**Kick-off: scorpion venom extraction robot**

Venom laboratories and small antivenom makers still milk scorpions by hand, with tongs and a hand-held electrode. It is slow, people get stung, and the animals are gripped unevenly. We will build a bench-top robot that takes scorpions one after another, holds the tail, stimulates it electrically and collects the venom in a vial. We make it to order, about 20 a year, each with its own species settings.

**Animals**
- Trunks are 3 to 6 mm deep and up to 25 x 9 mm; tails are 3 to 4 mm thick.
- At least 30 animals wait inside at once: up to 1 kg with whatever holds them. The basic delivery equips 16.
- Grip on the tail: 2 N at most.
- Pulses: 1 ms, 15 to 50 V, 40 to 130 Hz, never above 15 mA.

**Venom**
- It goes into the customers' 2 ml vials, 12 x 32 mm, with a 9-425 screw neck.
- Saline rinse: 50 µl per animal at most.
- Whatever the venom passes through comes out for washing without tools.
- A filled vial waits cold in the machine.

**People**
- Animals are loaded at least 500 mm from the enclosure where venom is taken, and at least 330 mm above the bench.
- A display shows the setting; the run is started by remote control.
- An emergency stop is within reach of whoever reads the display. Opening the enclosure stops the drives.

**Installation**
- Bench space 1,300 x 650 mm, height 450 mm, mass 20 kg at most.
- 24 V from an outside adapter; the machine may draw 60 W.
- Indoors; spilt saline must not reach the electrics.

**Money**
- Parts and labour of 9,000 euros a machine, and no more than 1,500 euros of tooling for the whole product.

The designer's answer:

**Thirty animals on 1.3 metres of bench**

The loads are tiny: a gram-scale animal, a 2 N grip, 1 kg in all. Space, position and handling settle this machine.

My first thought is one straight belt under an extraction head. A holder long enough for trunk and tail is about 60 mm, so with cleats 45 mm apart every second one is free. Thirty animals then need 30 x 90 = 2,700 mm, and the bench gives 1,300. I choose a carousel inside a 400 mm drum, fed by a short belt. With tails pointing inward the holders can taper, and 35 nests fit round a nose radius of 117 mm: 2π x 117 / 35 = 21 mm each, for a 16 mm nose and a 4.4 mm rib.

A clamp and funnel at every nest would need 35 sets and a slip ring. One fixed head on a column through the carousel's hollow spindle does the same work once for every animal. The cost target decides that.

A level belt at nest height lies 263 mm above the bench, too low for loading. So the belt runs level for 147 mm, then climbs at 14 degrees for 495 mm. A carrier set down 40 mm from the end stands on the belt at 373 mm, about 600 mm from the drum.

**Holding a scorpion without touching it twice**

The animal lies on its back in a carrier, put there with tongs. A lid hinged at the heel, away from the sting, is pressed shut on two catches. Foam pads take up the difference between animals, and a second tooth lets the lid stand 0.8 mm higher for a stout one. The tail's last joint lies in a notch 2.6 mm wide, which fixes it lengthwise.

Carrier and lid have undercuts, catches and thin walls. At 360 a year a mould would eat the tooling budget, so both are resin prints.

**Belt, finger and nest**

The belt's cleats stand between the carrier's keel and heel, and drive it either way. They dip at the end roller, 218 mm from the drum's axis, while the nose must reach 117 mm, so the belt lets go more than 50 mm short. A servo finger, 83 mm long, takes over. Two magnets under each carrier hold it down with 1.8 N; at a friction of 0.3 the finger needs about 0.6 N, or 0.6 x 0.083 = 0.05 N m, against the 0.3 N m I allow the servo continuously. At the clamp a leaf spring presses each carrier onto its stop.

Seven carriers on the belt weigh 0.2 kg and pull 0.5 N down the slope. Stalled, the gear motor would give 0.6 N m at the roller's 10 mm radius, 60 N. That is far more than needed, so its driver holds it to 0.35 N m, 35 N, and the cleats are soft: by estimate they fold at about 13 N against a finger. Crowned rollers centre the belt, and two acetal shoes hold it down by its edges in the bend.

**Turning the carousel**

A NEMA 23 stepper drives 140 teeth from 20. That makes 1,400 full steps a turn, exactly 40 a nest. Payload and nest ring are about 1.7 kg at 0.15 m, or 0.038 kg m². Reaching 60 degrees a second in 0.1 s takes 0.4 N m; at 1.4 A the motor holds 0.55 x 0.7 x 7 = 2.7 N m.

The spindle's bore sets its size. Three cables and an air hose need a 12 mm bore in the column, which makes a 16 x 2 tube, a 19 mm spindle bore and 25 mm bearings. Their load is trivial: a half-filled carousel tilts with 0.5 N m, 16 N at each bearing over their 32 mm spacing, and the belt's 40 N pull, 28 mm above the upper one, puts 75 N on it. The column matters more. If the finger jams at 0.9 N m it pushes 11 N, and over 212 mm of free tube that bends the steel by 0.08 mm.

**Clamp, drop and vial**

A micro servo turns an eccentric of 5 mm throw and closes the upper jaw by 8 mm. The two return springs push with 4.4 N when shut and the grip adds 1.4 N: 5.8 N x 5 mm = 0.03 N m, half of the 0.06 N m I allow. The upper electrode is a 0.3 mm spring leaf, so the grip depends on how far the jaw closes and not on the servo's strength. I estimate 0.7 to 1.4 N on tails of 3 to 4 mm.

The tail brushes past a wet tuft before the clamp, which gives the electrodes contact without a drop. After the pulses, three strokes of 10 µl rinse the sting. A small vibrator shakes the anvil and funnel on three rubber buffers, and short suction draws the drop through a PTFE funnel straight into the vial. Thirty-five rinses make 1.05 ml. Cap, funnel and vial snap out of their fork together by a handle.

**Shell, boards and wiring**

Base wall, deck and floor plate hold about 2.2 litres of metal. In aluminium sheet that is 6 kg; the same gauges in steel would weigh 17.5 kg and bring the machine to more than 28 kg. At 20 machines a year I have the sheet laser-cut, folded or rolled, and welded. Brackets and rails are cut and milled from 6061, shafts turned from 303, and most sliding or insulating parts machined from acetal. None of these needs a mould or die. Motors, belts, bearings, pumps, sensors and display are bought.

Three boards stand on the floor plate, and one on the head gathers its leads. Plugs that could do harm if swapped differ in size or ways. A raised collar and a rubber V-ring close the deck round the spindle. Trap, air filter and a foam-jacketed cold block for the filled vial ride in a rear drawer.

From the loading place, the nearer stop button on the base is some 750 mm away. So a third one, in a closed box, is screwed to the conveyor's two long legs, about 120 mm from where a carrier is set down, and wired in series with the others. It faces outward, so that a blow on it runs along the rails and doesn't tip the conveyor. Its lead lies over the leg braces, hangs in a bow from which drops fall outside, and enters by a vent slot in the left wall. A polyurethane sheath guards the lead against the slot's edge.

**Putting it together and getting back in**

Base and ring are welded and painted. The carousel drive is built on its own plate and hung under the deck from four pillars. Ring, belt motor and conveyor follow, then carousel, head, and the floor plate with its boards from below. The cover drops on last, onto three magnetic posts spaced so that it seats one way only.

For service the cover lifts off by hand. Once the drawer is out, the three lower boards and the carousel's belt are reached by lowering the floor plate, for which the leads are 150 mm longer than they need to be. To change that belt, head and carousel must come off and the carousel drive be lowered. Changing the conveyor belt means taking off a side rail. I accept that, since a hinged rail would add parts to every machine.

**Check against the brief**

- Animals inside: met, 35 nests; 18 carriers delivered.
- Payload of 1 kg: met; 35 carriers of about 16 g make 0.56 kg, which leaves over 12 g an animal, and a trunk of 25 x 9 x 6 mm weighs under 1.5 g.
- Animal sizes: the 30 x 11 mm trough takes the trunk. A 4 mm tail needs the second tooth, since on the first it would squeeze its 2 mm pad by 1.7 mm. A 6 mm trunk squeezes its 5 mm pad by about 3 mm even then. To be tested on animals.
- Grip: 1.4 N by estimate at the clamp, to be tested; how hard the lid's foam pad presses on the tail has to be worked out.
- Pulses: laid out for 10 to 60 V and 30 to 150 Hz, held to 13 mA; to be measured.
- Vial thread: met, the cap is cut 9-425. Rinse: 30 µl, met in volume; whether it carries off the whole drop is to be tested.
- Washing without tools: met, funnel, cap and vial come out and apart by hand.
- Cold vial: not shown. The block has no cooling of its own, and its 45 g of aluminium store only 40 J a degree. The buyer must still say how cold and how long; then the holding time is to be worked out and tested.
- Loading place: met, 600 mm away and 373 mm up.
- Display and remote start: display and infrared receiver are drawn; the handset and the control program aren't in the model yet, and must be added.
- Stops: met at the display, with a button on the right wall about 240 mm from its middle; another is at the loading end, and a reed switch under the cover cuts the drives.
- Nobody stung: missed at loading and at the hand-over, for want of the guard and hood described below.
- Size: met, about 1,200 x 550 x 398 mm over the stop buttons, and 648 mm deep with the drawer pulled out.
- Mass: met, 17 kg estimated.
- Power: without the stepper, everything at once draws about 41 W (belt motor 14, pumps and valve 10, pulses 2, head 10, controller 5), which leaves it 19 W. To be measured.
- Spilt saline: open. It could run down the leads in the column's open bore to the lower boards, and the head's board is bare. The bore needs a seal and that board a cover, both to be tested.
- Cost: not costed; quotes must show the 9,000 euros a machine, and the 1,500 for tooling, which has only welding fixtures and the like to cover. The single head, the cut sheet and the printed carriers serve it.

I know of four weak spots, and none can stay. The model that follows still has all four, which hold up its release: until they are mended, nobody loads a live scorpion. Nothing takes a pull on the lead of the loading end's stop button. One that unplugs it opens the stop circuit and halts the drives, but a lesser one can harm the lead; a clip must hold it behind the wall, and its place has to be worked out. The hand-over has no hood, and relies on soft cleats and limited current. A fixed hood must cover the level belt and the drum's whole entry, which is far wider than the belt; how long it must be to keep fingers from carousel and stings has to be worked out, and a jammed carrier will take longer to free. Loading is by tongs, without a fixture or sting guard. A fixture must hold the carrier while an animal goes in or out, and a clear guard must stand between hand and sting until the carrier is on the belt, and again when it comes back and is lifted off; whether the tongs still get past it has to be tried. And a catch pinched hard while the lid is open breaks at about 10 N, because a thicker one would be too stiff to shut with tongs. The carrier needs a higher stop behind each catch to limit the pinch, as the lid's windows do once it is shut; its height has to be worked out.

design.py (build123d, millimetres) builds the pieces and their assembly, and ends with product, the parts list, where each made piece names the folder of its shop programs. Its other words: bodies: what moves as one, the first standing still; joins: how the copies of a body hold; joints: a tree, each at 0 in the pose drawn; stops: copies that meet at the end of a range; couples: gears, screws, belts and cables; followers: pushed along until they touch; springs: their two ends; cables: drawn only; order: each copy with the way it comes from, and how far; show: about six seconds of the product at work; bends: pressed aside as the other moves; yearly: how many are made in a year; spec: the ratings, loads, sizes and flows of such a product; drives: what moves each axis; tools: tool points with their payload; tolerances: datums, sizes and fits that matter, by piece. Part 1 of 5:

FILE: design.py
"""Scorpion venom extraction robot: a cleated conveyor feeds carriers into a carousel, which brings each tail under a clamp with two electrodes."""

import math
from functools import cache

from build123d import *


# ---------------------------------------------------------------- standard sizes
PITCH = {2: 0.4, 2.5: 0.45, 3: 0.5, 4: 0.7, 5: 0.8, 6: 1}  # ISO coarse threads
CLEAR = {2: 2.4, 2.5: 2.9, 3: 3.4, 4: 4.5, 5: 5.5}  # clearance holes
SUNK = 2.24  # ISO 10642 head, in thread diameters
CLINCH_HOLE = {3: 4.2, 4: 5.4, 5: 6.4}
HEAD_ROOM, LEAD_IN = 6, 0.3  # counterbore for an M3 head; chamfer at the mouth of a seat
MAGNET_D, MAGNET_H, MAGNET_SEAT, MAGNET_PRESS, MAGNET_DEEP = 6, 3, 6.1, 5.9, 3.1
BIG_BEARING, BIG_SEAT = (25, 32, 32.5, 47, 12), 47.01  # 6005: bore, inner ring, bore of the outer ring with its balls, outside, width; its H7 seat
SMALL_BEARING, SMALL_SEAT, ROLLER_SEAT = (6, 8.2, 8.6, 13, 5), 13.01, 12.99  # 686; its H7 seat in a rail, and its N7 seat in the tail roller
JOURNAL_OVER, SHAFT_UNDER = 0.004, 0.02  # a k5 journal that turns; a shaft that a ring or hub slides onto
O_CORD, O_GLAND, O_GROOVE = 1.5, 1.2, 2  # O-rings: squeezed 20%, in a groove filled to 74%

# ---------------------------------------------------------------- base
BASE_W, BASE_D, BASE_R, DECK_Z = 520, 510, 18, 188
SKIRT_Z, WALL_T, DECK_T = 1, 2, 3
WALL_H = DECK_Z - DECK_T - SKIRT_Z
WINDOW_X, WINDOW_Z, WINDOW_W, WINDOW_H = 72, 93.5, 204, 139
WINDOW_LAP, WINDOW_T = 6, 4  # flange, bonded with elastic glue
VENT_Y, VENT_PITCH, VENT_COUNT, VENT_Z, VENT_H, VENT_W = 132, 18, 7, 113, 66, 4
FLOOR_Z, FLOOR_T, FLOOR_GAP = 8, 3, 0.5
FLOOR_TOP = FLOOR_Z + FLOOR_T
TAB_W, TAB_L, TAB_HOLE, TAB_SPAN = 26, 24, 15, 200  # tabs that carry the floor plate
PAD_AT = [(x, y) for x in (-220, 220) for y in (-215, 215)]  # rubber feet
SCREEN_Z, SCREEN_HOLES, SCREEN_OFF = 104, (230, 110), 11
RECEIVER_Z = 31
REAR = {"socket": (-190, 60, 12.2), "fuse": (-155, 60, 12.2), "switch": (-115, 60, 20), "stop": (-215, 135, 22.3)}  # x, z, hole
LEAD_SLOT = (VENT_PITCH * (VENT_COUNT - 1) / 2 - VENT_Y, VENT_Z - VENT_H / 2 + VENT_W / 2)  # foot of the vent slot that takes the lead of the loading end's stop button: y, z
SIDE = {"side stop": (-170, 135, 22.3), "reset": (-115, 135, 12.2)}  # on the right wall, at the hand of whoever reads the screen: y, z, hole

# ---------------------------------------------------------------- drum
SWING = 9  # the conveyor's line, from the base's long axis
DRUM_R, RING_TOP, COVER_Z, TOP_Z = 200, 254, 270, 398
RING_T, COVER_T = 2, 1.5
RIM_R, RIM_T = 182, 6
NOTCH, NOTCH_Z = (165, 214), 286  # the cover's entry, in degrees from the conveyor's line
DRIVE_NOTCH, DRIVE_NOTCH_Z = (162, 173), 212  # way through the ring for the belt's drive
LUG_W, LUG_TIP, LUG_OUT, LUG_T, LUG_CIRCLE = 34, 24, 225, 8, 213
STRIP_R, STRIP_T, STRIP_SUNK, STRIP_TOP, STRIP_PLAY = 194, 1.5, 2.5, 274, 0.15
JAMB_W, JAMB_L, JAMB_R = 12, 14, 190
JAMB_AT = (DRIVE_NOTCH[0] - 2, NOTCH[1] + 2)
STRIP_SPAN = (JAMB_AT[1] + 2.5, JAMB_AT[0] - 2.5 + 360)
POST_D, POST_CIRCLE, POST_AT = 10, 188, (20, 110, 240)  # the cover's posts, unevenly spaced so that it seats one way only
SEAT_D, SEAT_BORE, SEAT_H, SEAT_FLOOR, SEAT_CONE = 19, 11, 7.5, 2, 3.5
POST_L = TOP_Z - COVER_T - SEAT_FLOOR - RING_TOP
ENTRY_X, ENTRY_L, ENTRY_W, ENTRY_FLOOR, ENTRY_H, ENTRY_RAMP = -191.5, 17, 44, 8, 15, 1
ENTRY_MOUTH, ENTRY_GAP, ENTRY_FLARE, ENTRY_CHEEK = 40, 24.4, 10, 14  # the way between the cheeks narrows to 1.5 more than a carrier
ENTRY_SCREWS, ENTRY_MAGNET_X, MAGNET_SKIN = [(1.5, -6.5), (1.5, 6.5)], -4, 1.9  # two magnets, shut in between rim and floor, hold a carrier where belt and finger hand it over
CLEAT_SENSOR_Z, CLEAT_SENSOR_R, CLEAT_SENSOR_L, CLEAT_SENSOR_HOLE = 238.5, 203.5, 25, 5.3  # it looks at the cleats under the drive roller
TRAY_AT, TRAY_L, TRAY_W, TRAY_H, TRAY_FLOOR, TRAY_HOLES, TRAY_SEAT = (104, -10), 44, 60, 9, 4.7, 40, 3.2  # drip tray, set over two screw heads
GROMMET_AT = (-153, -91)

# ---------------------------------------------------------------- A1, the conveyor: x along it from the bend, y up, z to the front
BEND_X, BELT_Z, SLOPE = -365, 252, 14
LEVEL_L, SLOPE_L, BEND_R = 147, 495, 110
RAIL_H, RAIL_T, RAIL_IN, PIN_D = 30, 6, 22, 10
RAIL_OUT = RAIL_IN + RAIL_T
ROLLER_R, ROLLER_HALF, CROWN = 10, 20.5, 0.2
BEARING_SUNK, END_PLAY, SHOULDER_R, AXLE_BORE = 4, 0.1, 4, 6.02
BELT_W, BELT_T, BELT_BEND = 40, 1.2, 250  # two plies, stiff across, so that the shoes can hold it in the bend by its edges
CLEATS, CLEAT_W, CLEAT_H, CLEAT_T, CLEAT_X = 30, 28, 5, 2.5, 22  # soft cleats: one that meets a finger at the entry guide folds at about 13 N
BED_T, BED_START, BED_SHORT, GROOVE_DEEP, GROOVE_PLAY, GROOVE_LEAD = 3, 33, 16, 2, 0.2, 0.5
SHOE_LIP, SHOE_EDGE, SHOE_TIP = 15, 20.7, 0.6  # hold-downs at the bend: each laps the belt by 5 and leaves it 0.7 of side play
SHOE_FOOT, SHOE_LANE, SHOE_WING, SHOE_SEAT = 27, 33, 58, 12.2  # half-lengths of foot, lip and wings; the foot's height over the bend roller's axis
SHOE_SCREWS, SHOE_SCREW_Y, SHOE_HEAD_ROOM = [(x, RAIL_IN + 2.5) for x in (-19, 19)], 14.6, 5
TAKE_UP = (6, 4)  # the tail axle's travel inward and outward from a belt stretched 0.3%: room for 0.5% of its length either way
SHORT_LEG_X, LONG_LEG_S, PIVOT_Y = 34, 468, -7.5
BRACKET_W, BRACKET_H, BRACKET_T, BRACKET_TOP, BRACKET_SUNK = 28, 19, 16, 9.5, 1.5
BRACKET_HOLES = [(-7.5, 4.5), (7.5, 4.5)]  # from the leg's screw
LEG_W, LEG_T, LEG_Z, TIP_R, TIP_FLANK = 15, 12, 24, 4, 25
NOTCH_R, NOTCH_DEEP = TIP_R + 0.1, LEG_T - 0.1  # the bracket's seat is shallower than the leg, so that the screws clamp it
LONG_LEG_X = -LONG_LEG_S * math.cos(math.radians(SLOPE)) + PIVOT_Y * math.sin(math.radians(SLOPE))
LONG_LEG_TOP = BELT_Z + LONG_LEG_S * math.sin(math.radians(SLOPE)) + PIVOT_Y * math.cos(math.radians(SLOPE))
SHORT_LEG_TOP = BELT_Z + PIVOT_Y
BRACE_Z, BRACE_BAR, BRACE_T, BRACE_END = 76, 8, 10, (3, 24)
FOOT_D, FOOT_H, FOOT_L, FOOT_THREAD = 20, 5, 36, 20
SPACER_L, SPACER_H = 23, 9
STOP_BOX, STOP_BOX_Z, STOP_LUG = (56, 60, 46), 300, 4  # the loading end's stop button, on the long legs: it faces outward, so that a blow runs along the rails
STOP_BOX_HOLES = [(s * (RAIL_OUT + LEG_T / 2), 0) for s in (-1, 1)]
MOTOR_OFF = (48, -36)  # the belt motor's shaft from the drive roller
MOTOR_HOLES = [(x, y) for x in (-13.42, 13.42) for y in (0.75, -14.75)]  # face of a 37 mm gear motor
MOTOR_PLATE_T, MOTOR_PLATE_HALF, MOTOR_ARM_H, MOTOR_SUNK = 8, 21, 28, 4.5  # the bracket also ties the conveyor to the deck
MOTOR_RAIL_HOLES, TIE_SLIDE, TIE_ROOM, TIE_SUNK = (-32, -72), 2, 8.5, 3.2  # from the drive roller
MOTOR_FOOT_HOLES, MOTOR_FOOT_L, MOTOR_FOOT_H = (-15, 12, 39), 45, 12
GUARD_R, GUARD_T, GUARD_DEEP, GUARD_TAB, GUARD_HOLES = 14, 2, 18.5, 4, [(-20, -6), (-20, 6)]  # over the toothed belt
MOTOR_DROP = BELT_Z + MOTOR_OFF[1] - DECK_Z
PULLEY_SUNK, PULLEY_ROOM, JOURNAL_END = 0.5, (27, 1.5), 54  # the motor's pulley dips into its bracket: the whole belt runs over the shaft, 14 from the gearbox
HTD3 = dict(pitch=3, under=0.381, back=0.8, depth=1.28, groove=1.9, tip=0.35, width=9, face=10.3, flange=1.2)  # both toothed belts
MOTOR_PULLEY = dict(teeth=24, bore=6, flange=26, hub=None, screw=6)
ROLLER_PULLEY = dict(teeth=24, bore=6, flange=None, hub=(14, 6), screw=3)  # plain, so that it slides into the belt's loop
ROLLER_BELT_Z = PULLEY_SUNK - RAIL_OUT - MOTOR_PLATE_T - HTD3["flange"] - HTD3["face"] / 2
FLAT_W, ROLLER_FLAT, ROLLER_FLAT_Z = 6, 0.5, ROLLER_BELT_Z - (HTD3["face"] + ROLLER_PULLEY["hub"][1]) / 2  # flats for set screws
STEPPER_PULLEY = dict(teeth=20, bore=6.35, flange=23, hub=(14, 7.5), screw=3)

# ---------------------------------------------------------------- A2, the carousel and its drive
NESTS, BIG_TEETH, STEPPER_X = 35, 140, 103.75
STEP = 360 / NESTS
STANDOFF_L, PLATE_T = 30, 5
PLATE_Z = DECK_Z - DECK_T - STANDOFF_L - PLATE_T
PLATE_HOLES = [(x, y) for x in (-60, 145) for y in (-60, 60)]
NEMA_SIDE, NEMA_L, NEMA_HOLES, NEMA_PILOT, NEMA_SLIDE = 56.4, 41, 47.14, 38.1, 4  # NEMA 23 face
HOUSING_D, HOUSING_L, HOUSING_BORE, HOUSING_FLANGE, HOUSING_CIRCLE, FOOT_CIRCLE = 58, 60, 41, (78, 6), 34, 24.75
WAVE_H, BEARING_GAP = 2.2, 20
UPPER_Z = PLATE_Z - WAVE_H - BIG_BEARING[4]
LOWER_Z = UPPER_Z - BEARING_GAP - BIG_BEARING[4]
SPINDLE_BORE, SPINDLE_COLLAR, PULLEY_SEAT, HUB_SEAT, FLAT_DEEP = 19, 31, 28, 26, 0.8
SPINDLE_Z, SPINDLE_THREAD, SPINDLE_RELIEF, RELIEF_D, NUT_PITCH, NUT_H = 95, 9, 3, 22.7, 1.5, 7
PULLEY_Z, PULLEY_W, PULLEY_RECESS, PULLEY_HUB = 164, 12, (122, 7), (44, 7)
HOME_R, HOME_HOLES, HOME_PIN_SEAT = 47, 19, 1.98
DOWEL_SEAT, DOWEL_SLIP, DOWEL_HOLE = 2.98, 3.02, 3.1
COLLAR_D, COLLAR_H, COLLAR_FLANGE, COLLAR_CIRCLE, SEAL_H = 40, 7, (58, 3), 24.5, 6
HUB_Z, HUB_H, HUB_D, HUB_FLANGE, HUB_CIRCLE, HUB_SCREW_Z = 202, 18, 38, (62, 5), 25, 13.5
SPIDER_T, ARMS, ARM_W, PILLAR_R, PILLAR_D = 4, 5, 20, 133, 10
NEST_Z, NEST_RING, NEST_T, NEST_DEEP, NEST_RIB, NEST_R = 262, (115, 181), 10, 3, 4.4, 117
MAGNET_LEAD, MAGNET_POTTED = 1.5, 1.5  # the magnets hold a carrier down with 1.8 N; epoxy covers them
NEST_RING_Z = NEST_Z + NEST_DEEP - NEST_T
SPIDER_Z = HUB_Z + HUB_FLANGE[1]
PILLAR_L = NEST_RING_Z - SPIDER_Z - SPIDER_T
STATION = 17  # the nest under the clamp, counted from the entry
FILLED = range(2, STATION + 2)

# ---------------------------------------------------------------- carrier: x outward from its nose
CARRIER_L, CARRIER_NOSE, CARRIER_WIDEST, BED_H, SADDLE_H = 62, 16, 40, 14, 21
KEEL_L, HEEL_X, HEEL_L, KEEL_EDGE, KEEL_RAMP, CLEAT_ROOM = 35, 44, 6, 1.5, 3, 7  # a cleat stands between keel and heel, and drives the carrier either way
HEEL_RAMP_L, HEEL_RAMP_H = 7, 2  # a carrier that is pushed out rocks back, and rides up onto the standing belt on this ramp
KEEPER_X, KEEPER_T = (7, 26), 2  # steel inserts over the magnets; at the entry the rear one holds the gap before the saddle under the finger
TAIL_GROOVE, TAIL_FLOOR, TROUGH = 6, 8.5, (30, 11)
NECK_T, NECK_W, NECK_FLOOR = 1.2, 2.6, 9  # the tail's last joint lies in this notch, which is narrower than its segments
NOSE_POSTS, NOSE_POST_D, SADDLE_X = (3, 5.4), 3.8, (13.5, 16.8)  # the transfer finger dips between posts and saddle
LID_Z, LID_T, LID_X, LID_HALF, LID_FEET, LID_PLAY = 16.5, 1.8, (17.3, 52.8), 9.3, (27, 7.5), 0.2
LID_PIVOT, LID_PIN, KNUCKLE_R, KNUCKLE_W = (55.5, LID_Z + LID_T / 2), (2, 8), 2.2, 4
TONGUE_X, TONGUE_Z, TONGUE_T, TONGUE_W = (1.6, 21), 12.8, 1.5, 5.4
CATCH_X, CATCH_L, CATCH_Y, CATCH_T, CATCH_ROOT, CATCH_ROOM, TOOTH, TOOTH_PITCH = 21.5, 5, 7.4, 1.5, 6, 0.8, 0.5, 0.8  # two teeth, for a thin or a stout animal; the lid's windows stop a hard pinch
BODY_PAD, BODY_PAD_X, TAIL_PAD, TAIL_PAD_X = (22, 8.6, 5), 38, (18, 4.6, 2), 11  # shut, they leave 2.5 for a trunk of 3 to 6 and 2.3 for a tail of 3 to 4

# ---------------------------------------------------------------- A3, A4 and the transfer finger on the fixed head: heights from HEAD_Z
HEAD_Z, COLUMN_D, COLUMN_WALL, COLUMN_Z = 323, 16, 2, 70
BLOCK, BLOCK_HOLES, BLOCK_SCREWS, BLOCK_LIP = (34, 24, 36), (26, 26), (-6, 6), 3
BLOCK_DOWELS = [(s * BLOCK_HOLES[0] / 2, 0) for s in (-1, 1)]
COLUMN_L = HEAD_Z + BLOCK[2] / 2 - BLOCK_LIP - COLUMN_Z
COLUMN_SCREW_Z, COLUMN_FLAT, STUB_D, STUB_FLANGE = 6, 7.5, 30, 5
COLUMN_FLATS = (COLUMN_SCREW_Z, *(HEAD_Z - COLUMN_Z + z for z in BLOCK_SCREWS))
HEAD_Y, HEAD_T = BLOCK[1] / 2, 4
JAW_X, JAW_Y, STROKE = 109, -9.5, 8
ANVIL_Z, ANVIL_H, ANVIL_T, ANVIL_W, ANVIL_FLAT, ANVIL_LEG, ANVIL_HOLES = -74.5, 20.5, 5, 6, 6, (1, 11), (3.5, 8.5)
RAMP_ANGLE, RAMP_DROP = 25, 4  # lifts a tail that hangs as much as 5 below its groove; the anvil lies 1 lower, so that liquid runs to the sting
ANVIL_END = JAW_Y - ANVIL_FLAT / 2 - RAMP_DROP / math.tan(math.radians(RAMP_ANGLE))
JAW_Z, JAW_H, JAW_W, JAW_END, LEAF_HOLES = -30, 7, 12, -40, (-37, -31.5)
LEAF_T, LEAF_W, LEAF_KNEE, LEAF_RUN, LEAF_DROP, LEAF_TIP, LEAF_R = 0.3, 5, -26.5, 10.7, 13.2, -5, 1.2
CONTACT_T, CONTACT_W, CONTACT_Z, CONTACT_HOLE_Z = 0.5, 5, 8, 11.5
SOLDER_T, SOLDER_L = 0.3, 9
PINS_Y, GUIDE_PIN, BUSH_D, BUSH_FLANGE = (4, -16), (4, 52.5), 5.5, 0.75
PIN_PRESS, PIN_SLIP, PIN_KNURL, SPLINE_SEAT = 3.97, 4.03, 7, 4.7
TAPPET_Y = sum(PINS_Y) / 2
GUIDE_Z, GUIDE_H, GUIDE_W, GUIDE_END, GUIDE_HOLES = -19, 14, 24, -23, 16
CROSS_Z, CROSS_H, CROSS_L, CROSS_W = 16, 7, 30, 12
SPRING_WIRE, SPRING_D, SPRING_COILS, SPRING_FREE = 0.4, 5.6, 10, 26
SPRING_Z = GUIDE_Z + GUIDE_H + BUSH_FLANGE
SPRING_L = CROSS_Z - SPRING_Z
SERVO_Z, CAM_R, CAM_THROW, CAM_T, CAM_SEAT = 38, 11, 5, 8, 2.5
CAM_START = math.degrees(math.acos(STROKE / 2 / CAM_THROW))
CAM_TURN = 180 - 2 * CAM_START
TAPPET_D, TAPPET_H, TAPPET_L = 14, 2, 12
TAPPET_Z = SERVO_Z - CAM_R + STROKE / 2
MICRO = dict(case=(22.8, 12.2), mid=-5.3, ears=32.3, holes=[(-19.2, 0), (8.6, 0)], hole=2.2, up=6.8, down=15.9, boss=(11.6, 4), spline=(4.8, 3))
STANDARD = dict(case=(40.4, 20), mid=-10.1, ears=54.5, holes=[(x, y) for x in (-34.85, 14.65) for y in (-5, 5)], hole=3.4, up=10, down=26.7, boss=(13, 1.6), spline=(5.9, 3.8))
FINGER_X, FINGER_L, FINGER_T, FINGER_W, FINGER_TAB, FINGER_SET = -152.5, 83, 2, 5, 19, 1.5
FINGER_PARK, FINGER_SWING, FINGER_ENGAGED, FINGER_PUSH = 35, 65, 18, 50.5  # it lies in a carrier's notch that far each side of plumb, and lets go 2 short of the nest's stop
SEATER_X, SEATER_Z, SEATER_LEG, SEATER_T, SEATER_W, SEATER_R, SEATER_HOLES = 189.5, -48.5, 6, 0.4, 10, 4, (-2.5, 2.5)  # the leaf that presses each carrier onto its stop at the clamp
SEATER_ROOT, SEATER_TAIL, SEATER_PRESS, SEATER_FREE = (-3, 5), (23, 5), 0.2, 4  # bent 4 degrees further than it sits, it gives 2.3 N against 0.6 N of friction
HORN_TOP, HORN_HOLES, SHORT_SPACER, LONG_SPACER = 16.6, 14, 5, 15
SENSOR_X, SENSOR_Z, SENSOR_HOLES, SENSOR_T, ENTRY_LEAN = (-178, 150), -2, 25.4, 11, 14  # the entry's sensor leans out, and tells nose from heel as a carrier passes
REED_AT, REED_HOLES, REED_ASIDE = (153, 60), 14, 7  # a magnet that faces a reed lies over one end of it
SALINE_X, SALINE_Z, SALINE_D, BOTTLE_L, DOSER_L, DOSER_PORTS, CLIP_ARM = (44, 78), -2, 19, 55, 44, 8, 17  # bottle and dosing pump
NOZZLE_X, NOZZLE_Z, NOZZLE_D, NOZZLE_SEAT, NOZZLE_L, NOZZLE_ARM, NOZZLE_TURN = 101.5, -37, 1.6, 1.7, 38, 12, 215  # over the sting, 5 from the electrodes: it only rinses
PEN_STEPS, PEN_Z, PEN_TUFT, PEN_NECK, PEN_BARREL, PEN_SEAT, PEN_BOSS = 2.5, -53, (4, 14), 9, (12, 70), 9.2, 15  # so many nests before the clamp, each tail brushes through its wet tuft
FUNNEL_X, FUNNEL_Z, FUNNEL_D, FUNNEL_DEEP, FUNNEL_RIM, FUNNEL_RING_Z = 97, -64, 14, 4.8, (20, 3.5), -2.5
FUNNEL_MOUTH, FUNNEL_CONE, FUNNEL_THROAT, SPOUT_D, FUNNEL_L = 18, 90, 1.5, 4, 20.5  # the mouth lies under the sting, and ends short of the anvil
VIAL_D, VIAL_H, VIAL_NECK, VIAL_PITCH, VIAL_SEAL = 12, 32, (9, 6), 1.8, 0.8  # 2 ml vial, 12 x 32, with a 9-425 screw neck; the seal on its rim is squeezed from 1
SCREW_CAP, SCREW_CAP_TOP, SEAL_BORE = (11.5, 6.1), 0.8, 6  # its 9-425 lid
CAP_D, CAP_L, CAP_H, CAP_WAIST, CAP_KEY, CAP_FLANGE, AIR_PORT_Z, HOSE_D = 20, 30, 17, 15, 10, (17.5, 1.4), -7.7, 4
CAP_THREAD_L, SEAL_RECESS, PORT_THREAD_L = 3.6, (9.2, 2.7), 5  # the vial's seal stays in the recess behind the thread
HANDLE_T, HANDLE_W, HANDLE_FOOT, HANDLE_L, HANDLE_RISE, HANDLE_R, HANDLE_HOLES = 2, 18, (12, 32), 60, 45, 6, [(20, -4.5), (20, 4.5)]
FUNNEL_SEAT, FUNNEL_SEAT_DEEP = FUNNEL_D + 0.2, 5
FORK_T, FORK_BORE, FORK_WALL, FORK_MOUTH, FORK_RELIEF, FORK_ROOT, FORK_TIP = 5, 15.1, 2.2, 13.8, 4.2, -2, 17
FORK_WAY, FORK_OUT, HOSE_RISER = 215, 50, 84  # the vial leaves inward, away from the stings: its way in degrees, its travel, and where its hose rises
HOLDER_Z, HOLDER_H, HOLDER_ARM_H, HOLDER_HALF, HOLDER_FRONT = ANVIL_Z - FORK_T, 47, 17, 7, -14
BUFFER_X, BUFFER_Z, BUFFER_H, BUFFER_ARM, BUFFER_TAB = 64, (-68.5, -38.5), 10, 30, (90, -78)  # the tab's far corner lies 1 behind the holder's foot, as its stop
BUFFERS = [(BUFFER_X, z) for z in BUFFER_Z] + [(BUFFER_X - BUFFER_ARM, BUFFER_Z[0])]
VIBRATOR_Z, VIBRATOR_D, VIBRATOR_L, VIBRATOR_DEEP, VIBRATOR_LEAD = sum(BUFFER_Z) / 2, 7, 16, 14, 4.5
VIBRATOR_SEAT, HOLDER_BACK = VIBRATOR_D + 0.1, HEAD_Y - BUFFER_H

# ---------------------------------------------------------------- service drawer, air parts and boards
DRAWER_X, DRAWER_Z, DRAWER_T, DRAWER_W, DRAWER_L, DRAWER_TRAVEL = 100, 15, 2.5, 130, 190, 120
DRAWER_FRONT, DRAWER_MOUTH, KNOB_Z, LATCH_X = (160, 88), (132, 84), 60, (-73, 73)
DRAWER_STOP_Y = -55  # the stop screw, from the rear wall's face
RUNNER, RUNNER_GROOVE, RUNNER_SLOT, RUNNER_HOLES = (12, 160, 11), 4, 3, 140
RUNNER_Y = BASE_D / 2 - 26 - RUNNER[1] / 2
COLD_AT, FOAM_D, FOAM_PAD, FOAM_H = (-32, -42), 56, 5, 25  # a filled vial waits here, capped
COLD_D, COLD_H, COLD_WELL, COLD_DEEP = 30, 28, 12.5, 24
DRAWER_AIR = {"trap": (32, -48), "filter": (32, -100)}  # what is emptied or changed comes out with the drawer
FLOOR_AIR = {"gauge": (195, -15), "valve": (195, -75), "pump": (195, -150)}
AIR_HOLES, PORT_Z = 44, 20
BOARD_T, BOARD_POST, BOARD_EDGE, INLET_AT, INLET_PITCH, INLET_HOLE = 1.6, 12, 5, (-51, 43), 3.96, 1.7  # the supply's plug: JST VH
# Plugs that fit each other's sockets do no harm there: dry contacts have the smaller PH plugs, two ways are 24 V, five ways the pulses, six the stepper,
# and on the head three ways have 5 V in the middle and four ways are sensors. The belt motor alone has a three-way PH plug, on wires of 0.22 mm2.
BOARDS = {  # middle on the floor plate or the head plate, size, and each socket's middle on the board with its JST series and ways
    "driver": dict(at=(-135, 125), size=(140, 100), sockets={
        "stop": (-36, 43, "PH", 4), "side stop": (-20, 43, "PH", 4), "reset": (-6, 43, "PH", 2), "pulse": (9, 43, "XH", 2), "belt": (26, 43, "PH", 3), "stepper": (48, 43, "XH", 6),
        "link": (-38, -43, "XH", 14), "pump": (-8, -43, "XH", 2), "valve": (5, -43, "XH", 2), "loading stop": (22, -43, "PH", 4), "head": (47, -43, "XH", 8)}),
    "controller": dict(at=(-135, 5), size=(120, 80), sockets={
        "link": (-28, 33, "XH", 14), "encoder": (6, 33, "XH", 4), "cleat": (24, 33, "XH", 3), "gauge": (40, 33, "XH", 3),
        "pulse": (-40, -33, "XH", 4), "screen": (-22, -33, "XH", 3), "remote": (-6, -33, "XH", 3), "home": (10, -33, "XH", 3), "head": (32, -33, "XH", 4)}),
    "pulse": dict(at=(-135, -105), size=(120, 70), sockets={"supply": (-40, 28, "XH", 2), "link": (-40, -28, "XH", 4), "head": (38, -28, "XH", 5)}),
    "head": dict(at=(-75, -2), size=(100, 50), sockets={
        "pulses": (-31, 17, "XH", 5), "sensors": (-10, 17, "XH", 4), "drives": (12, 17, "XH", 8), "finger": (33, 17, "XH", 3),
        "carrier": (-10, 0, "XH", 4), "clamp": (6, 0, "XH", 3), "cover": (19, 0, "PH", 2), "entry": (33, 0, "XH", 4),
        "electrodes": (-31, -17, "XH", 5), "saline": (0, -17, "XH", 2), "vibrator": (13, -17, "XH", 3)})}
JST = {"XH": dict(pitch=2.5, deep=5.75, high=7, top=9.8, amps=3), "PH": dict(pitch=2, deep=4.5, high=6, top=8, amps=2)}

# ---------------------------------------------------------------- frames
LOW, HIGH = (Align.CENTER, Align.CENTER, Align.MIN), (Align.CENTER, Align.CENTER, Align.MAX)
UP, DOWN, FRONT, BACK, LEFT, RIGHT = (0, 0, 1), (0, 0, -1), (0, -1, 0), (0, 1, 0), (-1, 0, 0), (1, 0, 0)
UPRIGHT, OVER = Rot(90, 0, 0), Rot(180, 0, 0)
LINE = Rot(0, 0, SWING)
CONVEYOR = LINE * Pos(BEND_X, 0, BELT_Z) * UPRIGHT
INCLINE, BISECTOR = Rot(0, 0, -SLOPE), Rot(0, 0, -SLOPE / 2)
TAIL = INCLINE * Pos(-SLOPE_L, 0)
LEG_SEATS = [Pos(SHORT_LEG_X, PIVOT_Y), INCLINE * Pos(-LONG_LEG_S, PIVOT_Y)]
MOTOR = CONVEYOR * Pos(LEVEL_L + MOTOR_OFF[0], MOTOR_OFF[1], -RAIL_OUT)
ROLLER_DRIVE = CONVEYOR * Pos(LEVEL_L, 0) * Rot(0, 0, math.degrees(math.atan2(MOTOR_OFF[1], MOTOR_OFF[0])))
DRIVE = Rot(0, 0, -90)
HEAD = LINE * Pos(0, 0, HEAD_Z)
HEAD_FACE = HEAD * Pos(0, HEAD_Y, 0) * UPRIGHT
HEAD_BACK = HEAD_FACE * Pos(0, 0, -HEAD_T)
DRAWER = Pos(DRAWER_X, BASE_D / 2, DRAWER_Z)


def at(x, y, z, axis=UP):
    """A place whose own z points along axis."""
    return Location(Plane((x, y, z), z_dir=axis))


def circle(radius, count, start=0):
    return [(radius * math.cos(a), radius * math.sin(a)) for a in (math.radians(start + 360 * k / count) for k in range(count))]


def polar(radius, angle):
    return circle(radius, 1, angle)[0]


def grid(width, height):
    return [(x * width / 2, y * height / 2) for x in (-1, 1) for y in (-1, 1)]


def flat(place):
    return place.position.X, place.position.Y


TAB_PLACES = [Rot(0, 0, a) * Pos(half - WALL_T, s * TAB_SPAN) * Rot(0, 0, 180) for a, half in ((0, BASE_W / 2), (90, BASE_D / 2), (180, BASE_W / 2), (270, BASE_D / 2)) for s in (-1, 1)]
FLOOR_HOLES = [flat(p * Pos(TAB_HOLE, 0)) for p in TAB_PLACES]
LUG_HOLES = circle(LUG_CIRCLE, 4, 45)
DRIVE_HOLES = [flat(DRIVE * Pos(p)) for p in PLATE_HOLES]
MOTOR_DECK_HOLES = [flat(MOTOR * Pos(x, 0, -MOTOR_PLATE_T / 2)) for x in MOTOR_FOOT_HOLES]
TRAY_DECK_HOLES = [flat(LINE * Pos(TRAY_AT) * Pos(0, s * TRAY_HOLES / 2)) for s in (-1, 1)]
RUNNER_PLACES = [Pos(DRAWER_X, RUNNER_Y, FLOOR_TOP) * Rot(0, 0, a) * Pos(DRAWER_W / 2 - RUNNER_GROOVE + 0.3, 0) for a in (0, 180)]
RUNNER_SCREWS = [flat(p * Pos((RUNNER[0] + RUNNER_GROOVE) / 2, s * RUNNER_HOLES / 2)) for p in RUNNER_PLACES for s in (-1, 1)]
DRAWER_AIR_SCREWS, FLOOR_AIR_SCREWS = ([(x + s * AIR_HOLES / 2, y) for x, y in places.values() for s in (-1, 1)] for places in (DRAWER_AIR, FLOOR_AIR))
STOP_AT = flat(DRAWER * Pos(0, DRAWER_STOP_Y))
BOARD_HOLES = {name: [(b["at"][0] + x, b["at"][1] + y) for x, y in grid(*(s - 2 * BOARD_EDGE for s in b["size"]))] for name, b in BOARDS.items()}
FLOOR_BOARDS = ("driver", "controller", "pulse")
BOARD_SCREWS = [p for name in FLOOR_BOARDS for p in BOARD_HOLES[name]]
STEPPER_SCREWS = [(STEPPER_X + x, y) for x, y in grid(NEMA_HOLES, NEMA_HOLES)]
HOME_SCREWS = [(-HOME_R + s * HOME_HOLES / 2, 0) for s in (-1, 1)]
SENSOR_AT = [Pos(x, SENSOR_Z) * Rot(0, 0, -lean) for x, lean in zip(SENSOR_X, (ENTRY_LEAN, 0))]
ENTRY_SENSOR_SCREWS, CARRIER_SENSOR_SCREWS = ([flat(p * Pos(s * SENSOR_HOLES / 2, 0)) for s in (-1, 1)] for p in SENSOR_AT)
REED_SCREWS = [(REED_AT[0] + s * REED_HOLES / 2, REED_AT[1]) for s in (-1, 1)]
GUIDE_SCREWS = [(JAW_X + s * GUIDE_HOLES / 2, GUIDE_Z + GUIDE_H / 2) for s in (-1, 1)]
CLAMP_SERVO, FINGER_SERVO = Pos(JAW_X, SERVO_Z), Pos(FINGER_X, SERVO_Z) * Rot(0, 0, 180)


# ---------------------------------------------------------------- features that many pieces share
def drilled(d, depth):
    Cylinder(d / 2, depth, align=HIGH, mode=Mode.SUBTRACT)


def tapped(d, depth):
    """A blind thread, with its core hole three pitches deeper."""
    drilled(d, depth)
    drilled(d - PITCH[d], depth + 3 * PITCH[d])


def countersunk(d, depth):
    drilled(CLEAR[d], depth)
    Cone(CLEAR[d] / 2, SUNK * d / 2, (SUNK * d - CLEAR[d]) / 2, align=HIGH, mode=Mode.SUBTRACT)


def seated(d, depth):
    """A seat with its lead-in."""
    drilled(d, depth)
    Cone(d / 2, d / 2 + LEAD_IN, LEAD_IN, align=HIGH, mode=Mode.SUBTRACT)


def holes(d, places):
    with Locations(*places):
        Circle(d / 2, mode=Mode.SUBTRACT)


def outline(points, plane=Plane.XY, corner=fillet):
    """A closed sketch through (x, y) or (x, y, radius) corners."""
    with BuildSketch(plane) as sketch:
        turn = sum(a[0] * b[1] - a[1] * b[0] for a, b in zip(points, [*points[1:], points[0]]))
        Polygon(*[p[:2] for p in (points if turn > 0 else points[::-1])], align=None)
        for p in points:
            if len(p) > 2:
                corner(sketch.vertices().sort_by_distance((*p[:2], 0))[0], p[2])
    return sketch.sketch


def half_section(*points):
    """What is revolved about z: (radius, z) or (radius, z, chamfer) corners."""
    return outline(points, Plane.XZ, chamfer)


def wedge(start, end, radius=2 * DRUM_R):
    return outline([(0, 0), *(polar(radius, start + (end - start) * k / 4) for k in range(5))])


def bent(points, thickness, radius):
    """The section of a bent strip along its middle line, in the plane of y and z."""
    with BuildSketch(Plane.YZ) as sketch:
        with BuildLine():
            FilletPolyline(*points, radius=radius + thickness / 2)
        trace(line_width=thickness)
    return sketch.sketch


# ================================================================ base
def make_base_wall():
    with BuildPart() as wall:
        with BuildSketch():
            RectangleRounded(BASE_W, BASE_D, BASE_R)
            RectangleRounded(BASE_W - 2 * WALL_T, BASE_D - 2 * WALL_T, BASE_R - WALL_T, mode=Mode.SUBTRACT)
        extrude(amount=WALL_H)
        for plane, sketch in ((Plane.XZ.offset(BASE_D / 2), front_openings()), (Plane.XZ.offset(-BASE_D / 2), rear_openings()),
                              (Plane.YZ.offset(-BASE_W / 2), vent_slots()), (Plane.YZ.offset(BASE_W / 2), control_holes(SIDE))):
            extrude(plane * sketch, amount=2 * WALL_T, both=True, mode=Mode.SUBTRACT)
    return wall.part


def front_openings():
    with BuildSketch() as sketch:
        with Locations((WINDOW_X, WINDOW_Z - SKIRT_Z)):
            RectangleRounded(WINDOW_W, WINDOW_H, 1)
    return sketch.sketch


def control_holes(controls):
    with BuildSketch() as sketch:
        for along, z, d in controls.values():
            with Locations((along, z - SKIRT_Z)):
                Circle(d / 2)
    return sketch.sketch


def rear_openings():
    with BuildSketch() as sketch:
        add(control_holes(REAR))
        with Locations((DRAWER_X, DRAWER_Z - 1 - SKIRT_Z + DRAWER_MOUTH[1] / 2)):
            RectangleRounded(*DRAWER_MOUTH, 1)
        with Locations(*[(DRAWER_X + x, KNOB_Z - SKIRT_Z) for x in LATCH_X]):
            Circle(MAGNET_SEAT / 2 + 0.05)
    return sketch.sketch


def vent_slots():
    with BuildSketch() as sketch:
        with Locations((-VENT_Y, VENT_Z - SKIRT_Z), (VENT_Y, VENT_Z - SKIRT_Z)):
            with GridLocations(VENT_PITCH, 0, VENT_COUNT, 1):
                SlotOverall(VENT_H, VENT_W, rotation=90)
    return sketch.sketch


def make_deck():
    with BuildPart() as deck:
        with BuildSketch():
            RectangleRounded(BASE_W, BASE_D, BASE_R)
            holes(PULLEY_SEAT + 6, [(0, 0)])
            holes(CLINCH_HOLE[5], LUG_HOLES)
            holes(CLEAR[4], MOTOR_DECK_HOLES)
            holes(CLEAR[5], DRIVE_HOLES)
            holes(3, circle(COLLAR_CIRCLE, 3) + TRAY_DECK_HOLES)
            holes(12, [GROMMET_AT])
        extrude(amount=DECK_T)
    return deck.part


def make_floor_tab():
    with BuildPart() as tab:
        with BuildSketch():
            add(outline([(0, -TAB_W / 2), (TAB_L, -TAB_W / 2, 6), (TAB_L, TAB_W / 2, 6), (0, TAB_W / 2)]))
            holes(CLINCH_HOLE[4], [(TAB_HOLE, 0)])
        extrude(amount=FLOOR_T)
    return tab.part


def make_floor_plate():
    inset = WALL_T + FLOOR_GAP
    with BuildPart() as plate:
        with BuildSketch():
            RectangleRounded(BASE_W - 2 * inset, BASE_D - 2 * inset, BASE_R - inset)
            holes(CLEAR[4] + 1, FLOOR_HOLES)
            holes(CLINCH_HOLE[3], BOARD_SCREWS)
            holes(CLINCH_HOLE[4], [STOP_AT])
            holes(3, PAD_AT + RUNNER_SCREWS + FLOOR_AIR_SCREWS)
        extrude(amount=FLOOR_T)
    return plate.part


def make_window():
    with BuildPart() as window:
        with BuildSketch():
            RectangleRounded(WINDOW_W + 2 * WINDOW_LAP, WINDOW_H + 2 * WINDOW_LAP, 4)
        extrude(amount=WINDOW_T - WALL_T)
        with BuildSketch():
            RectangleRounded(WINDOW_W - 0.8, WINDOW_H - 0.8, 1)
        extrude(amount=WINDOW_T)
    return window.part


# ================================================================ drum
def band(thickness, height, notch, notch_from, notch_to):
    with BuildPart() as shell:
        with BuildSketch():
            Circle(DRUM_R)
            Circle(DRUM_R - thickness, mode=Mode.SUBTRACT)
        extrude(amount=height)
        extrude(Pos(0, 0, notch_from) * wedge(*notch), amount=notch_to - notch_from, mode=Mode.SUBTRACT)
    return shell.part


def make_ring_band():
    with BuildPart() as ring:
        add(band(RING_T, RING_TOP - DECK_Z, DRIVE_NOTCH, DRIVE_NOTCH_Z - DECK_Z, RING_TOP - DECK_Z))
        with Locations(at(-DRUM_R - 1, 0, CLEAT_SENSOR_Z - DECK_Z, LEFT)):
            drilled(CLEAT_SENSOR_HOLE, 2 * RING_T)
    return ring.part


def make_cover_band():
    return band(COVER_T, TOP_Z - COVER_T - COVER_Z, NOTCH, 0, NOTCH_Z - COVER_Z)


def make_cover_lid():
    with BuildPart() as lid:
        with BuildSketch():
            Circle(DRUM_R)
        extrude(amount=COVER_T)
    return lid.part


def make_ring_rim():
    with BuildPart() as rim:
        with BuildSketch():
            Circle(DRUM_R - RING_T - 0.05)
            Circle(RIM_R, mode=Mode.SUBTRACT)
            add(wedge(*DRIVE_NOTCH), mode=Mode.SUBTRACT)
            holes(CLEAR[4], [polar(POST_CIRCLE, a) for a in POST_AT])
            holes(3, [polar(JAMB_R, a) for a in JAMB_AT] + [(ENTRY_X + x, y) for x, y in ENTRY_SCREWS])
        extrude(amount=RIM_T)
        with BuildSketch(Plane.XY.offset(RIM_T)):  # groove for the gap strip and its elastic glue
            SlotArc(CenterArc((0, 0), STRIP_R + STRIP_T / 2, STRIP_SPAN[0], STRIP_SPAN[1] - STRIP_SPAN[0]), STRIP_T + 2 * STRIP_PLAY)
        extrude(amount=-STRIP_SUNK, mode=Mode.SUBTRACT)
    return rim.part


def make_ring_lug():
    with BuildPart() as lug:
        with BuildSketch():
            add(outline([(DRUM_R - LUG_CIRCLE - 2, -LUG_W / 2), (LUG_OUT - LUG_CIRCLE, -LUG_TIP / 2, 8), (LUG_OUT - LUG_CIRCLE, LUG_TIP / 2, 8), (DRUM_R - LUG_CIRCLE - 2, LUG_W / 2)]))
            holes(2 * DRUM_R, [(-LUG_CIRCLE, 0)])
        extrude(amount=LUG_T)
        with Locations((0, 0, LUG_T)):
            countersunk(5, LUG_T)
    return lug.part


def make_gap_strip():
    with BuildPart() as strip:
        with BuildSketch(Plane.XZ):
            with Locations((STRIP_R, 0)):
                Rectangle(STRIP_T, STRIP_TOP - RING_TOP + STRIP_SUNK, align=Align.MIN)
        revolve(axis=Axis.Z, revolution_arc=STRIP_SPAN[1] - STRIP_SPAN[0])
    return strip.part


def make_cover_post():
    with BuildPart() as post:
        revolve(half_section((0, 0), (POST_D / 2, 0, 0.3), (POST_D / 2, POST_L, 1.2), (0, POST_L)), Axis.Z)
        with Locations((0, 0, POST_L)):
            drilled(MAGNET_SEAT, MAGNET_DEEP)
        with Locations(OVER):
            tapped(4, 10)
    return post.part


def make_cover_seat():
    """Its cone gathers a post from 4 mm aside."""
    socket = SEAT_BORE / 2
    with BuildPart() as seat:
        revolve(half_section((0, 0), (SEAT_D / 2, 0), (SEAT_D / 2, SEAT_H, 0.2), (socket + SEAT_CONE, SEAT_H), (socket, SEAT_H - SEAT_CONE), (socket, SEAT_FLOOR), (0, SEAT_FLOOR)), Axis.Z)
    return seat.part


def make_entry_guide():
    """Bridges the rim between belt and nest; its cheeks gather a carrier from the belt's whole width, and its inner edge is a ramp."""
    outer, inner = -ENTRY_L / 2, ENTRY_L / 2
    with BuildPart() as guide:
        with BuildSketch():
            RectangleRounded(ENTRY_L, ENTRY_W, 1)
        extrude(amount=ENTRY_FLOOR)
        extrude(outline([(inner - ENTRY_RAMP, ENTRY_FLOOR), (inner, ENTRY_FLOOR), (inner, ENTRY_FLOOR - ENTRY_RAMP)], Plane.XZ), amount=ENTRY_W, both=True, mode=Mode.SUBTRACT)
        for side in (-1, 1):
            cheek = [(0, ENTRY_W, 1), (ENTRY_CHEEK, ENTRY_W, 1), (ENTRY_CHEEK, ENTRY_GAP, 2), (ENTRY_FLARE, ENTRY_GAP, 4), (0, ENTRY_MOUTH, 1)]
            extrude(outline([(outer + x, side * width / 2, r) for x, width, r in cheek]), amount=ENTRY_H)
        with Locations(*[(x, y, ENTRY_FLOOR) for x, y in ENTRY_SCREWS]):
            countersunk(3, ENTRY_FLOOR)
        with Locations(at(ENTRY_MAGNET_X, 0, 0, DOWN)):
            drilled(MAGNET_PRESS, ENTRY_FLOOR - MAGNET_SKIN)
    return guide.part


def make_entry_jamb():
    with BuildPart() as jamb:
        with BuildSketch():
            RectangleRounded(JAMB_L, JAMB_W, 2)
        extrude(amount=NOTCH_Z - RING_TOP)
        with Locations((0, 0, NOTCH_Z - RING_TOP)):
            drilled(CLEAR[3], NOTCH_Z - RING_TOP)
            drilled(HEAD_ROOM, 13)
    return jamb.part


def make_drip_tray():
    """Lifts off its two screw heads, and comes out through the nest ring."""
    with BuildPart() as tray:
        with BuildSketch():
            RectangleRounded(TRAY_L, TRAY_W, 9)
        extrude(amount=TRAY_H)
        with BuildSketch(Plane.XY.offset(TRAY_H)):
            RectangleRounded(TRAY_L - 6, TRAY_W - 6, 6)
        extrude(amount=TRAY_FLOOR - TRAY_H, mode=Mode.SUBTRACT)
        with Locations(*[at(0, s * TRAY_HOLES / 2, 0, DOWN) for s in (-1, 1)]):
            drilled(HEAD_ROOM, TRAY_SEAT)
    return tray.part


# ================================================================ A1: conveyor
def rail(side):
    """A side rail with its inner face on z = 0; side 1 is the near one."""
    inner = Plane.XY.offset(-GROOVE_DEEP if side < 0 else 0)
    pocket_way = UP if side < 0 else DOWN
    with BuildPart() as part:
        with BuildSketch(Plane.XY.offset(min(0, side * RAIL_T))):
            with BuildLine() as middle:
                FilletPolyline(flat(TAIL), (0, 0), (LEVEL_L, 0), radius=BEND_R)
            SlotArc(middle.wire(), RAIL_H)
            with Locations(BISECTOR * Pos(0, SHOE_SEAT)):  # notch that the shoe's foot fills
                Rectangle(2 * SHOE_FOOT + GROOVE_PLAY, RAIL_H, align=(Align.CENTER, Align.MIN), mode=Mode.SUBTRACT)
            holes(PIN_D, [(LEVEL_L, 0)])
            with Locations(TAIL * Pos((TAKE_UP[0] - TAKE_UP[1]) / 2, 0)):
                SlotCenterToCenter(sum(TAKE_UP), PIN_D + 0.1, mode=Mode.SUBTRACT)
            holes(CLEAR[3], [flat(seat * Pos(p)) for seat in LEG_SEATS for p in BRACKET_HOLES])
            holes(3, [flat(seat) for seat in LEG_SEATS])
            if side < 0:
                holes(4, [(LEVEL_L + x, 0) for x in MOTOR_RAIL_HOLES])
        extrude(amount=RAIL_T)
        with BuildSketch(inner):  # grooves for the beds
            for length, place in BED_PLACES:
                with Locations(place):
                    SlotCenterToCenter(length, BED_T + GROOVE_PLAY)
        extrude(amount=GROOVE_DEEP, mode=Mode.SUBTRACT)
        chamfer([edge for wire in part.faces().filter_by_position(Axis.Z, 0, 0)[0].inner_wires() if wire.length > BED_LENGTHS[0] for edge in wire.edges()], GROOVE_LEAD)
        with Locations(at(0, 0, 0, pocket_way), at(LEVEL_L, 0, 0, pocket_way)):  # seats of the 686 bearings
            seated(SMALL_SEAT, BEARING_SUNK)
            drilled(PIN_D, BEARING_SUNK + 0.5)
        with Locations(*[BISECTOR * at(x, SHOE_SEAT, side * (z - RAIL_IN), BACK) for x, z in SHOE_SCREWS]):
            tapped(2.5, 6.5)
        with Locations(TAIL * at(-RAIL_H / 2, 0, side * RAIL_T / 2, LEFT)):  # tension screw
            countersunk(2, RAIL_H / 2)
        with Locations(TAIL * at(0, -RAIL_H / 2, side * RAIL_T / 2, FRONT)):  # screw that locks the tail axle
            drilled(3, RAIL_H / 2)
    return part.part


BED_LENGTHS = LEVEL_L - BED_START - BED_SHORT, SLOPE_L - BED_START - BED_SHORT
BED_PLACES = [(BED_LENGTHS[0], Pos(BED_START + BED_LENGTHS[0] / 2, ROLLER_R - BED_T / 2)), (BED_LENGTHS[1], INCLINE * Pos(-BED_START - BED_LENGTHS[1] / 2, ROLLER_R - BED_T / 2))]
BEND_TANGENT = BELT_BEND * math.tan(math.radians(SLOPE / 2))


def make_near_rail():
    return rail(1)


def make_far_rail():
    return rail(-1)


def bed(length):
    with BuildPart() as plate:
        with BuildSketch():
            RectangleRounded(length, 2 * (RAIL_IN + GROOVE_DEEP - GROOVE_PLAY), 1)
        extrude(amount=BED_T)
    return plate.part


def make_level_bed():
    return bed(BED_LENGTHS[0])


def make_slope_bed():
    return bed(BED_LENGTHS[1])

def shoe_sections():
    """Of the lip, of the guide for the belt's edge, and of the foot."""
    lean = math.radians(SLOPE / 2)
    top, rise = RAIL_H / 2 / math.cos(lean), SHOE_WING * math.tan(lean)
    side = outline([(-SHOE_WING, SHOE_SEAT), (SHOE_WING, SHOE_SEAT), (SHOE_WING, top + rise), (0, top, BEND_R - RAIL_H / 2), (-SHOE_WING, top + rise)])
    with BuildSketch() as lip:
        add(side)
        with Locations((0, BELT_BEND / math.cos(lean))):
            Circle(BELT_BEND - ROLLER_R - BELT_T, mode=Mode.INTERSECT)
    with BuildSketch() as foot:
        add(side)
        Rectangle(2 * SHOE_FOOT, 2 * RAIL_H, mode=Mode.INTERSECT)
    with BuildSketch() as guide:
        add([lip.sketch, foot.sketch])
        fillet(guide.vertices().group_by(Axis.Y)[1], 1.6)
    return lip.sketch, guide.sketch, foot.sketch


def shoe_plan():
    half = [(SHOE_LANE, SHOE_LIP, 20), (SHOE_WING, RAIL_IN - SHOE_TIP), (SHOE_WING, RAIL_OUT)]
    return outline(half + [(-x, *rest) for x, *rest in half[::-1]])


def make_belt_shoe():
    """Flush with the rail's top: its lip holds the belt's edge down, its foot guides that edge, and its wings steer a carrier into the lane."""
    steps = (SHOE_LIP, SHOE_EDGE, RAIL_IN, RAIL_OUT)
    with BuildPart() as shoe:
        for section, start, end in zip(shoe_sections(), steps, steps[1:]):
            extrude(Pos(0, 0, start) * section, amount=end - start, dir=UP)
        extrude(Plane.XZ * shoe_plan(), amount=RAIL_H, both=True, mode=Mode.INTERSECT)
        with Locations(*[at(x, RAIL_H, z, BACK) for x, z in SHOE_SCREWS]):
            drilled(CLEAR[2.5], RAIL_H)
            drilled(SHOE_HEAD_ROOM, RAIL_H - SHOE_SCREW_Y)
    return shoe.part


def make_rail_spacer():
    with BuildPart() as spacer:
        Box(SPACER_L, SPACER_H, 2 * RAIL_IN)
        with Locations(*[at(x, 0, way[2] * RAIL_IN, way) for x, _ in BRACKET_HOLES for way in (UP, DOWN)]):
            tapped(3, 11.5)
    return spacer.part


JOURNAL_R, SHAFT_R = (SMALL_BEARING[0] + JOURNAL_OVER) / 2, (SMALL_BEARING[0] - SHAFT_UNDER) / 2
SHOULDER_Z, BEARING_END = RAIL_IN + BEARING_SUNK - SMALL_BEARING[4], RAIL_IN + BEARING_SUNK
BARREL = [(ROLLER_R - CROWN, -ROLLER_HALF, 0.3), (ROLLER_R, -ROLLER_HALF / 2), (ROLLER_R, ROLLER_HALF / 2), (ROLLER_R - CROWN, ROLLER_HALF, 0.3)]


def live_roller(far_end):
    shoulder = SHOULDER_Z - END_PLAY
    end = [(SHAFT_R, -far_end, 0.4), (SHAFT_R, -RAIL_OUT), (JOURNAL_R, -BEARING_END)] if far_end > BEARING_END else [(JOURNAL_R, -far_end, 0.4)]
    with BuildPart() as roller:
        revolve(half_section((0, -far_end), *end, (JOURNAL_R, -shoulder), (SHOULDER_R, -shoulder), (SHOULDER_R, -ROLLER_HALF), *BARREL,
                             (SHOULDER_R, ROLLER_HALF), (SHOULDER_R, shoulder), (JOURNAL_R, shoulder), (JOURNAL_R, BEARING_END, 0.4), (0, BEARING_END)), Axis.Z)
        if far_end > BEARING_END:  # flat for the pulley's set screw
            with Locations((SHAFT_R, 0, ROLLER_FLAT_Z)):
                Box(2 * ROLLER_FLAT, 2 * JOURNAL_R, FLAT_W, mode=Mode.SUBTRACT)
    return roller.part


def make_drive_roller():
    return live_roller(JOURNAL_END)


def make_bend_roller():
    return live_roller(BEARING_END)


AXLE_SHOULDER, ROLLER_BORE = ROLLER_HALF - SMALL_BEARING[4], 11.5


def make_tail_roller():
    seat, bore, floor = ROLLER_SEAT / 2, ROLLER_BORE / 2, AXLE_SHOULDER - END_PLAY
    with BuildPart() as roller:
        revolve(half_section((bore, -floor), (seat, -floor), (seat, -ROLLER_HALF, 0.3), *BARREL, (seat, ROLLER_HALF, 0.3), (seat, floor), (bore, floor)), Axis.Z)
    return roller.part


def make_tail_axle():
    with BuildPart() as axle:
        revolve(half_section((0, -RAIL_OUT), (SHAFT_R, -RAIL_OUT, 0.3), (SHAFT_R, -AXLE_SHOULDER), (SHOULDER_R, -AXLE_SHOULDER),
                             (SHOULDER_R, AXLE_SHOULDER), (SHAFT_R, AXLE_SHOULDER), (SHAFT_R, RAIL_OUT, 0.3), (0, RAIL_OUT)), Axis.Z)
        with Locations(*[at(-SHAFT_R, 0, s * (RAIL_IN + RAIL_T / 2), LEFT) for s in (-1, 1)]):
            drilled(2, 2 * SHAFT_R)
    return axle.part


def make_axle_bush():
    bore, nose = AXLE_BORE / 2, ROLLER_HALF - RAIL_IN
    with BuildPart() as bush:
        revolve(half_section((bore, nose), (SHOULDER_R, nose), (SHOULDER_R, 0), (PIN_D / 2, 0), (PIN_D / 2, RAIL_T, 0.3), (bore, RAIL_T)), Axis.Z)
        with Locations(at(-PIN_D / 2, 0, RAIL_T / 2, LEFT)):
            drilled(CLEAR[2], PIN_D)
    return bush.part


def make_bearing_cap():
    with BuildPart() as cap:
        revolve(half_section((0, 0), (PIN_D / 2 - 0.03, 0), (PIN_D / 2 - 0.03, RAIL_T - BEARING_SUNK - 0.5, 0.3), (0, RAIL_T - BEARING_SUNK - 0.5)), Axis.Z)
    return cap.part


def leg_tip(radius, depth):
    """The V with a round nose by which a leg seats in its bracket."""
    flank = math.radians(TIP_FLANK)
    apex = radius / math.sin(flank)
    return outline([(0, apex, radius), (-(apex + depth) * math.tan(flank), -depth), ((apex + depth) * math.tan(flank), -depth)])


def make_leg_bracket():
    with BuildPart() as bracket:
        with BuildSketch():
            with Locations((0, BRACKET_TOP - BRACKET_H / 2)):
                RectangleRounded(BRACKET_W, BRACKET_H, 1)
        extrude(amount=BRACKET_T)
        extrude(leg_tip(NOTCH_R, BRACKET_H), amount=NOTCH_DEEP, mode=Mode.SUBTRACT)
        with Locations(*[(x, y, BRACKET_T) for x, y in [(0, 0), *BRACKET_HOLES]]):
            drilled(CLEAR[3], BRACKET_T)
            drilled(HEAD_ROOM, BRACKET_SUNK)
    return bracket.part


def leg(top, lean):
    """A leg that hangs along -y from its screw, whose height is top."""
    with BuildPart() as part:
        with BuildSketch(Plane.XY.offset(-LEG_T / 2)):
            with Locations((0, LEG_Z - top)):
                Rectangle(LEG_W, top, align=(Align.CENTER, Align.MIN))
            add(leg_tip(TIP_R, 2 * top), rotation=lean, mode=Mode.INTERSECT)
            holes(CLEAR[3], [(0, 0)])
        extrude(amount=LEG_T)
        with Locations((0, BRACE_Z - top, 0)):
            Cylinder(CLEAR[4] / 2, LEG_T, mode=Mode.SUBTRACT)
        with Locations(at(0, LEG_Z - top, 0, FRONT)):
            tapped(6, FOOT_THREAD)
    return part.part


def make_short_leg():
    return leg(SHORT_LEG_TOP, 0)


def make_long_leg():
    with BuildPart() as part:
        add(leg(LONG_LEG_TOP, -SLOPE))
        with Locations(at(-LEG_W / 2, STOP_BOX_Z - LONG_LEG_TOP, 0, LEFT)):  # for the stop button's box
            tapped(4, 8)
    return part.part


def make_leg_brace():
    inner, bar, end = RAIL_OUT - BRACE_END[0], BRACE_BAR / 2, BRACE_END[1] / 2
    half = [(inner, -bar, 3.5), (inner, -end, 1), (RAIL_OUT, -end, 1), (RAIL_OUT, end, 1), (inner, end, 1), (inner, bar, 3.5)]
    with BuildPart() as brace:
        extrude(outline(half + [(-x, -y, r) for x, y, r in half]), amount=BRACE_T / 2, both=True)
        with Locations(at(RAIL_OUT, 0, 0, RIGHT), at(-RAIL_OUT, 0, 0, LEFT)):
            tapped(4, 10)
    return brace.part


def make_leg_foot():
    with BuildPart() as foot:
        revolve(half_section((0, 0), (FOOT_D / 2, 0, 0.3), (FOOT_D / 2, 2), (FOOT_D / 2 - 1.5, 3.5), (5, FOOT_H), (3, FOOT_H), (3, FOOT_L, 0.7), (0, FOOT_L)), Axis.Z)
    return foot.part


def make_motor_bracket():
    """From the motor's shaft: a foot on the deck, and an arm along the far rail."""
    half, low, arm, (x, y) = MOTOR_PLATE_HALF, -MOTOR_DROP, MOTOR_ARM_H / 2, (-MOTOR_OFF[0], -MOTOR_OFF[1])
    end, ties = x + MOTOR_RAIL_HOLES[1] - 10, [(x + s, y) for s in MOTOR_RAIL_HOLES]
    with BuildPart() as bracket:
        with BuildSketch():
            add(outline([(-half, low), (MOTOR_FOOT_L, low), (MOTOR_FOOT_L, low + MOTOR_FOOT_H, 3), (half, low + MOTOR_FOOT_H, 6), (half, 8, 8),
                         (x + 10, y + arm, 8), (end, y + arm, 6), (end, y - arm, 6), (x - 6, y - arm, 8), (-half, 1, 6)]))
            holes(12.3, [(0, 0)])
            holes(CLEAR[3], MOTOR_HOLES)
            holes(9, [(x, y)])
            holes(3, [(x + u, y + v) for u, v in GUARD_HOLES])
            with Locations(*ties):  # slots that tension the toothed belt
                SlotCenterToCenter(TIE_SLIDE, CLEAR[4], mode=Mode.SUBTRACT)
        extrude(amount=-MOTOR_PLATE_T)
        with BuildSketch(Plane.XY.offset(-MOTOR_PLATE_T)):
            with Locations(*ties):
                SlotCenterToCenter(TIE_SLIDE, TIE_ROOM)
        extrude(amount=TIE_SUNK, mode=Mode.SUBTRACT)
        with Locations(*[at(u, v, -MOTOR_PLATE_T, DOWN) for u, v in MOTOR_HOLES]):
            drilled(HEAD_ROOM, MOTOR_SUNK)
        with Locations(at(0, 0, -MOTOR_PLATE_T, DOWN)):
            drilled(*PULLEY_ROOM)
        with Locations(*[at(u, low, -MOTOR_PLATE_T / 2, FRONT) for u in MOTOR_FOOT_HOLES]):
            tapped(4, 8.5)
    return bracket.part
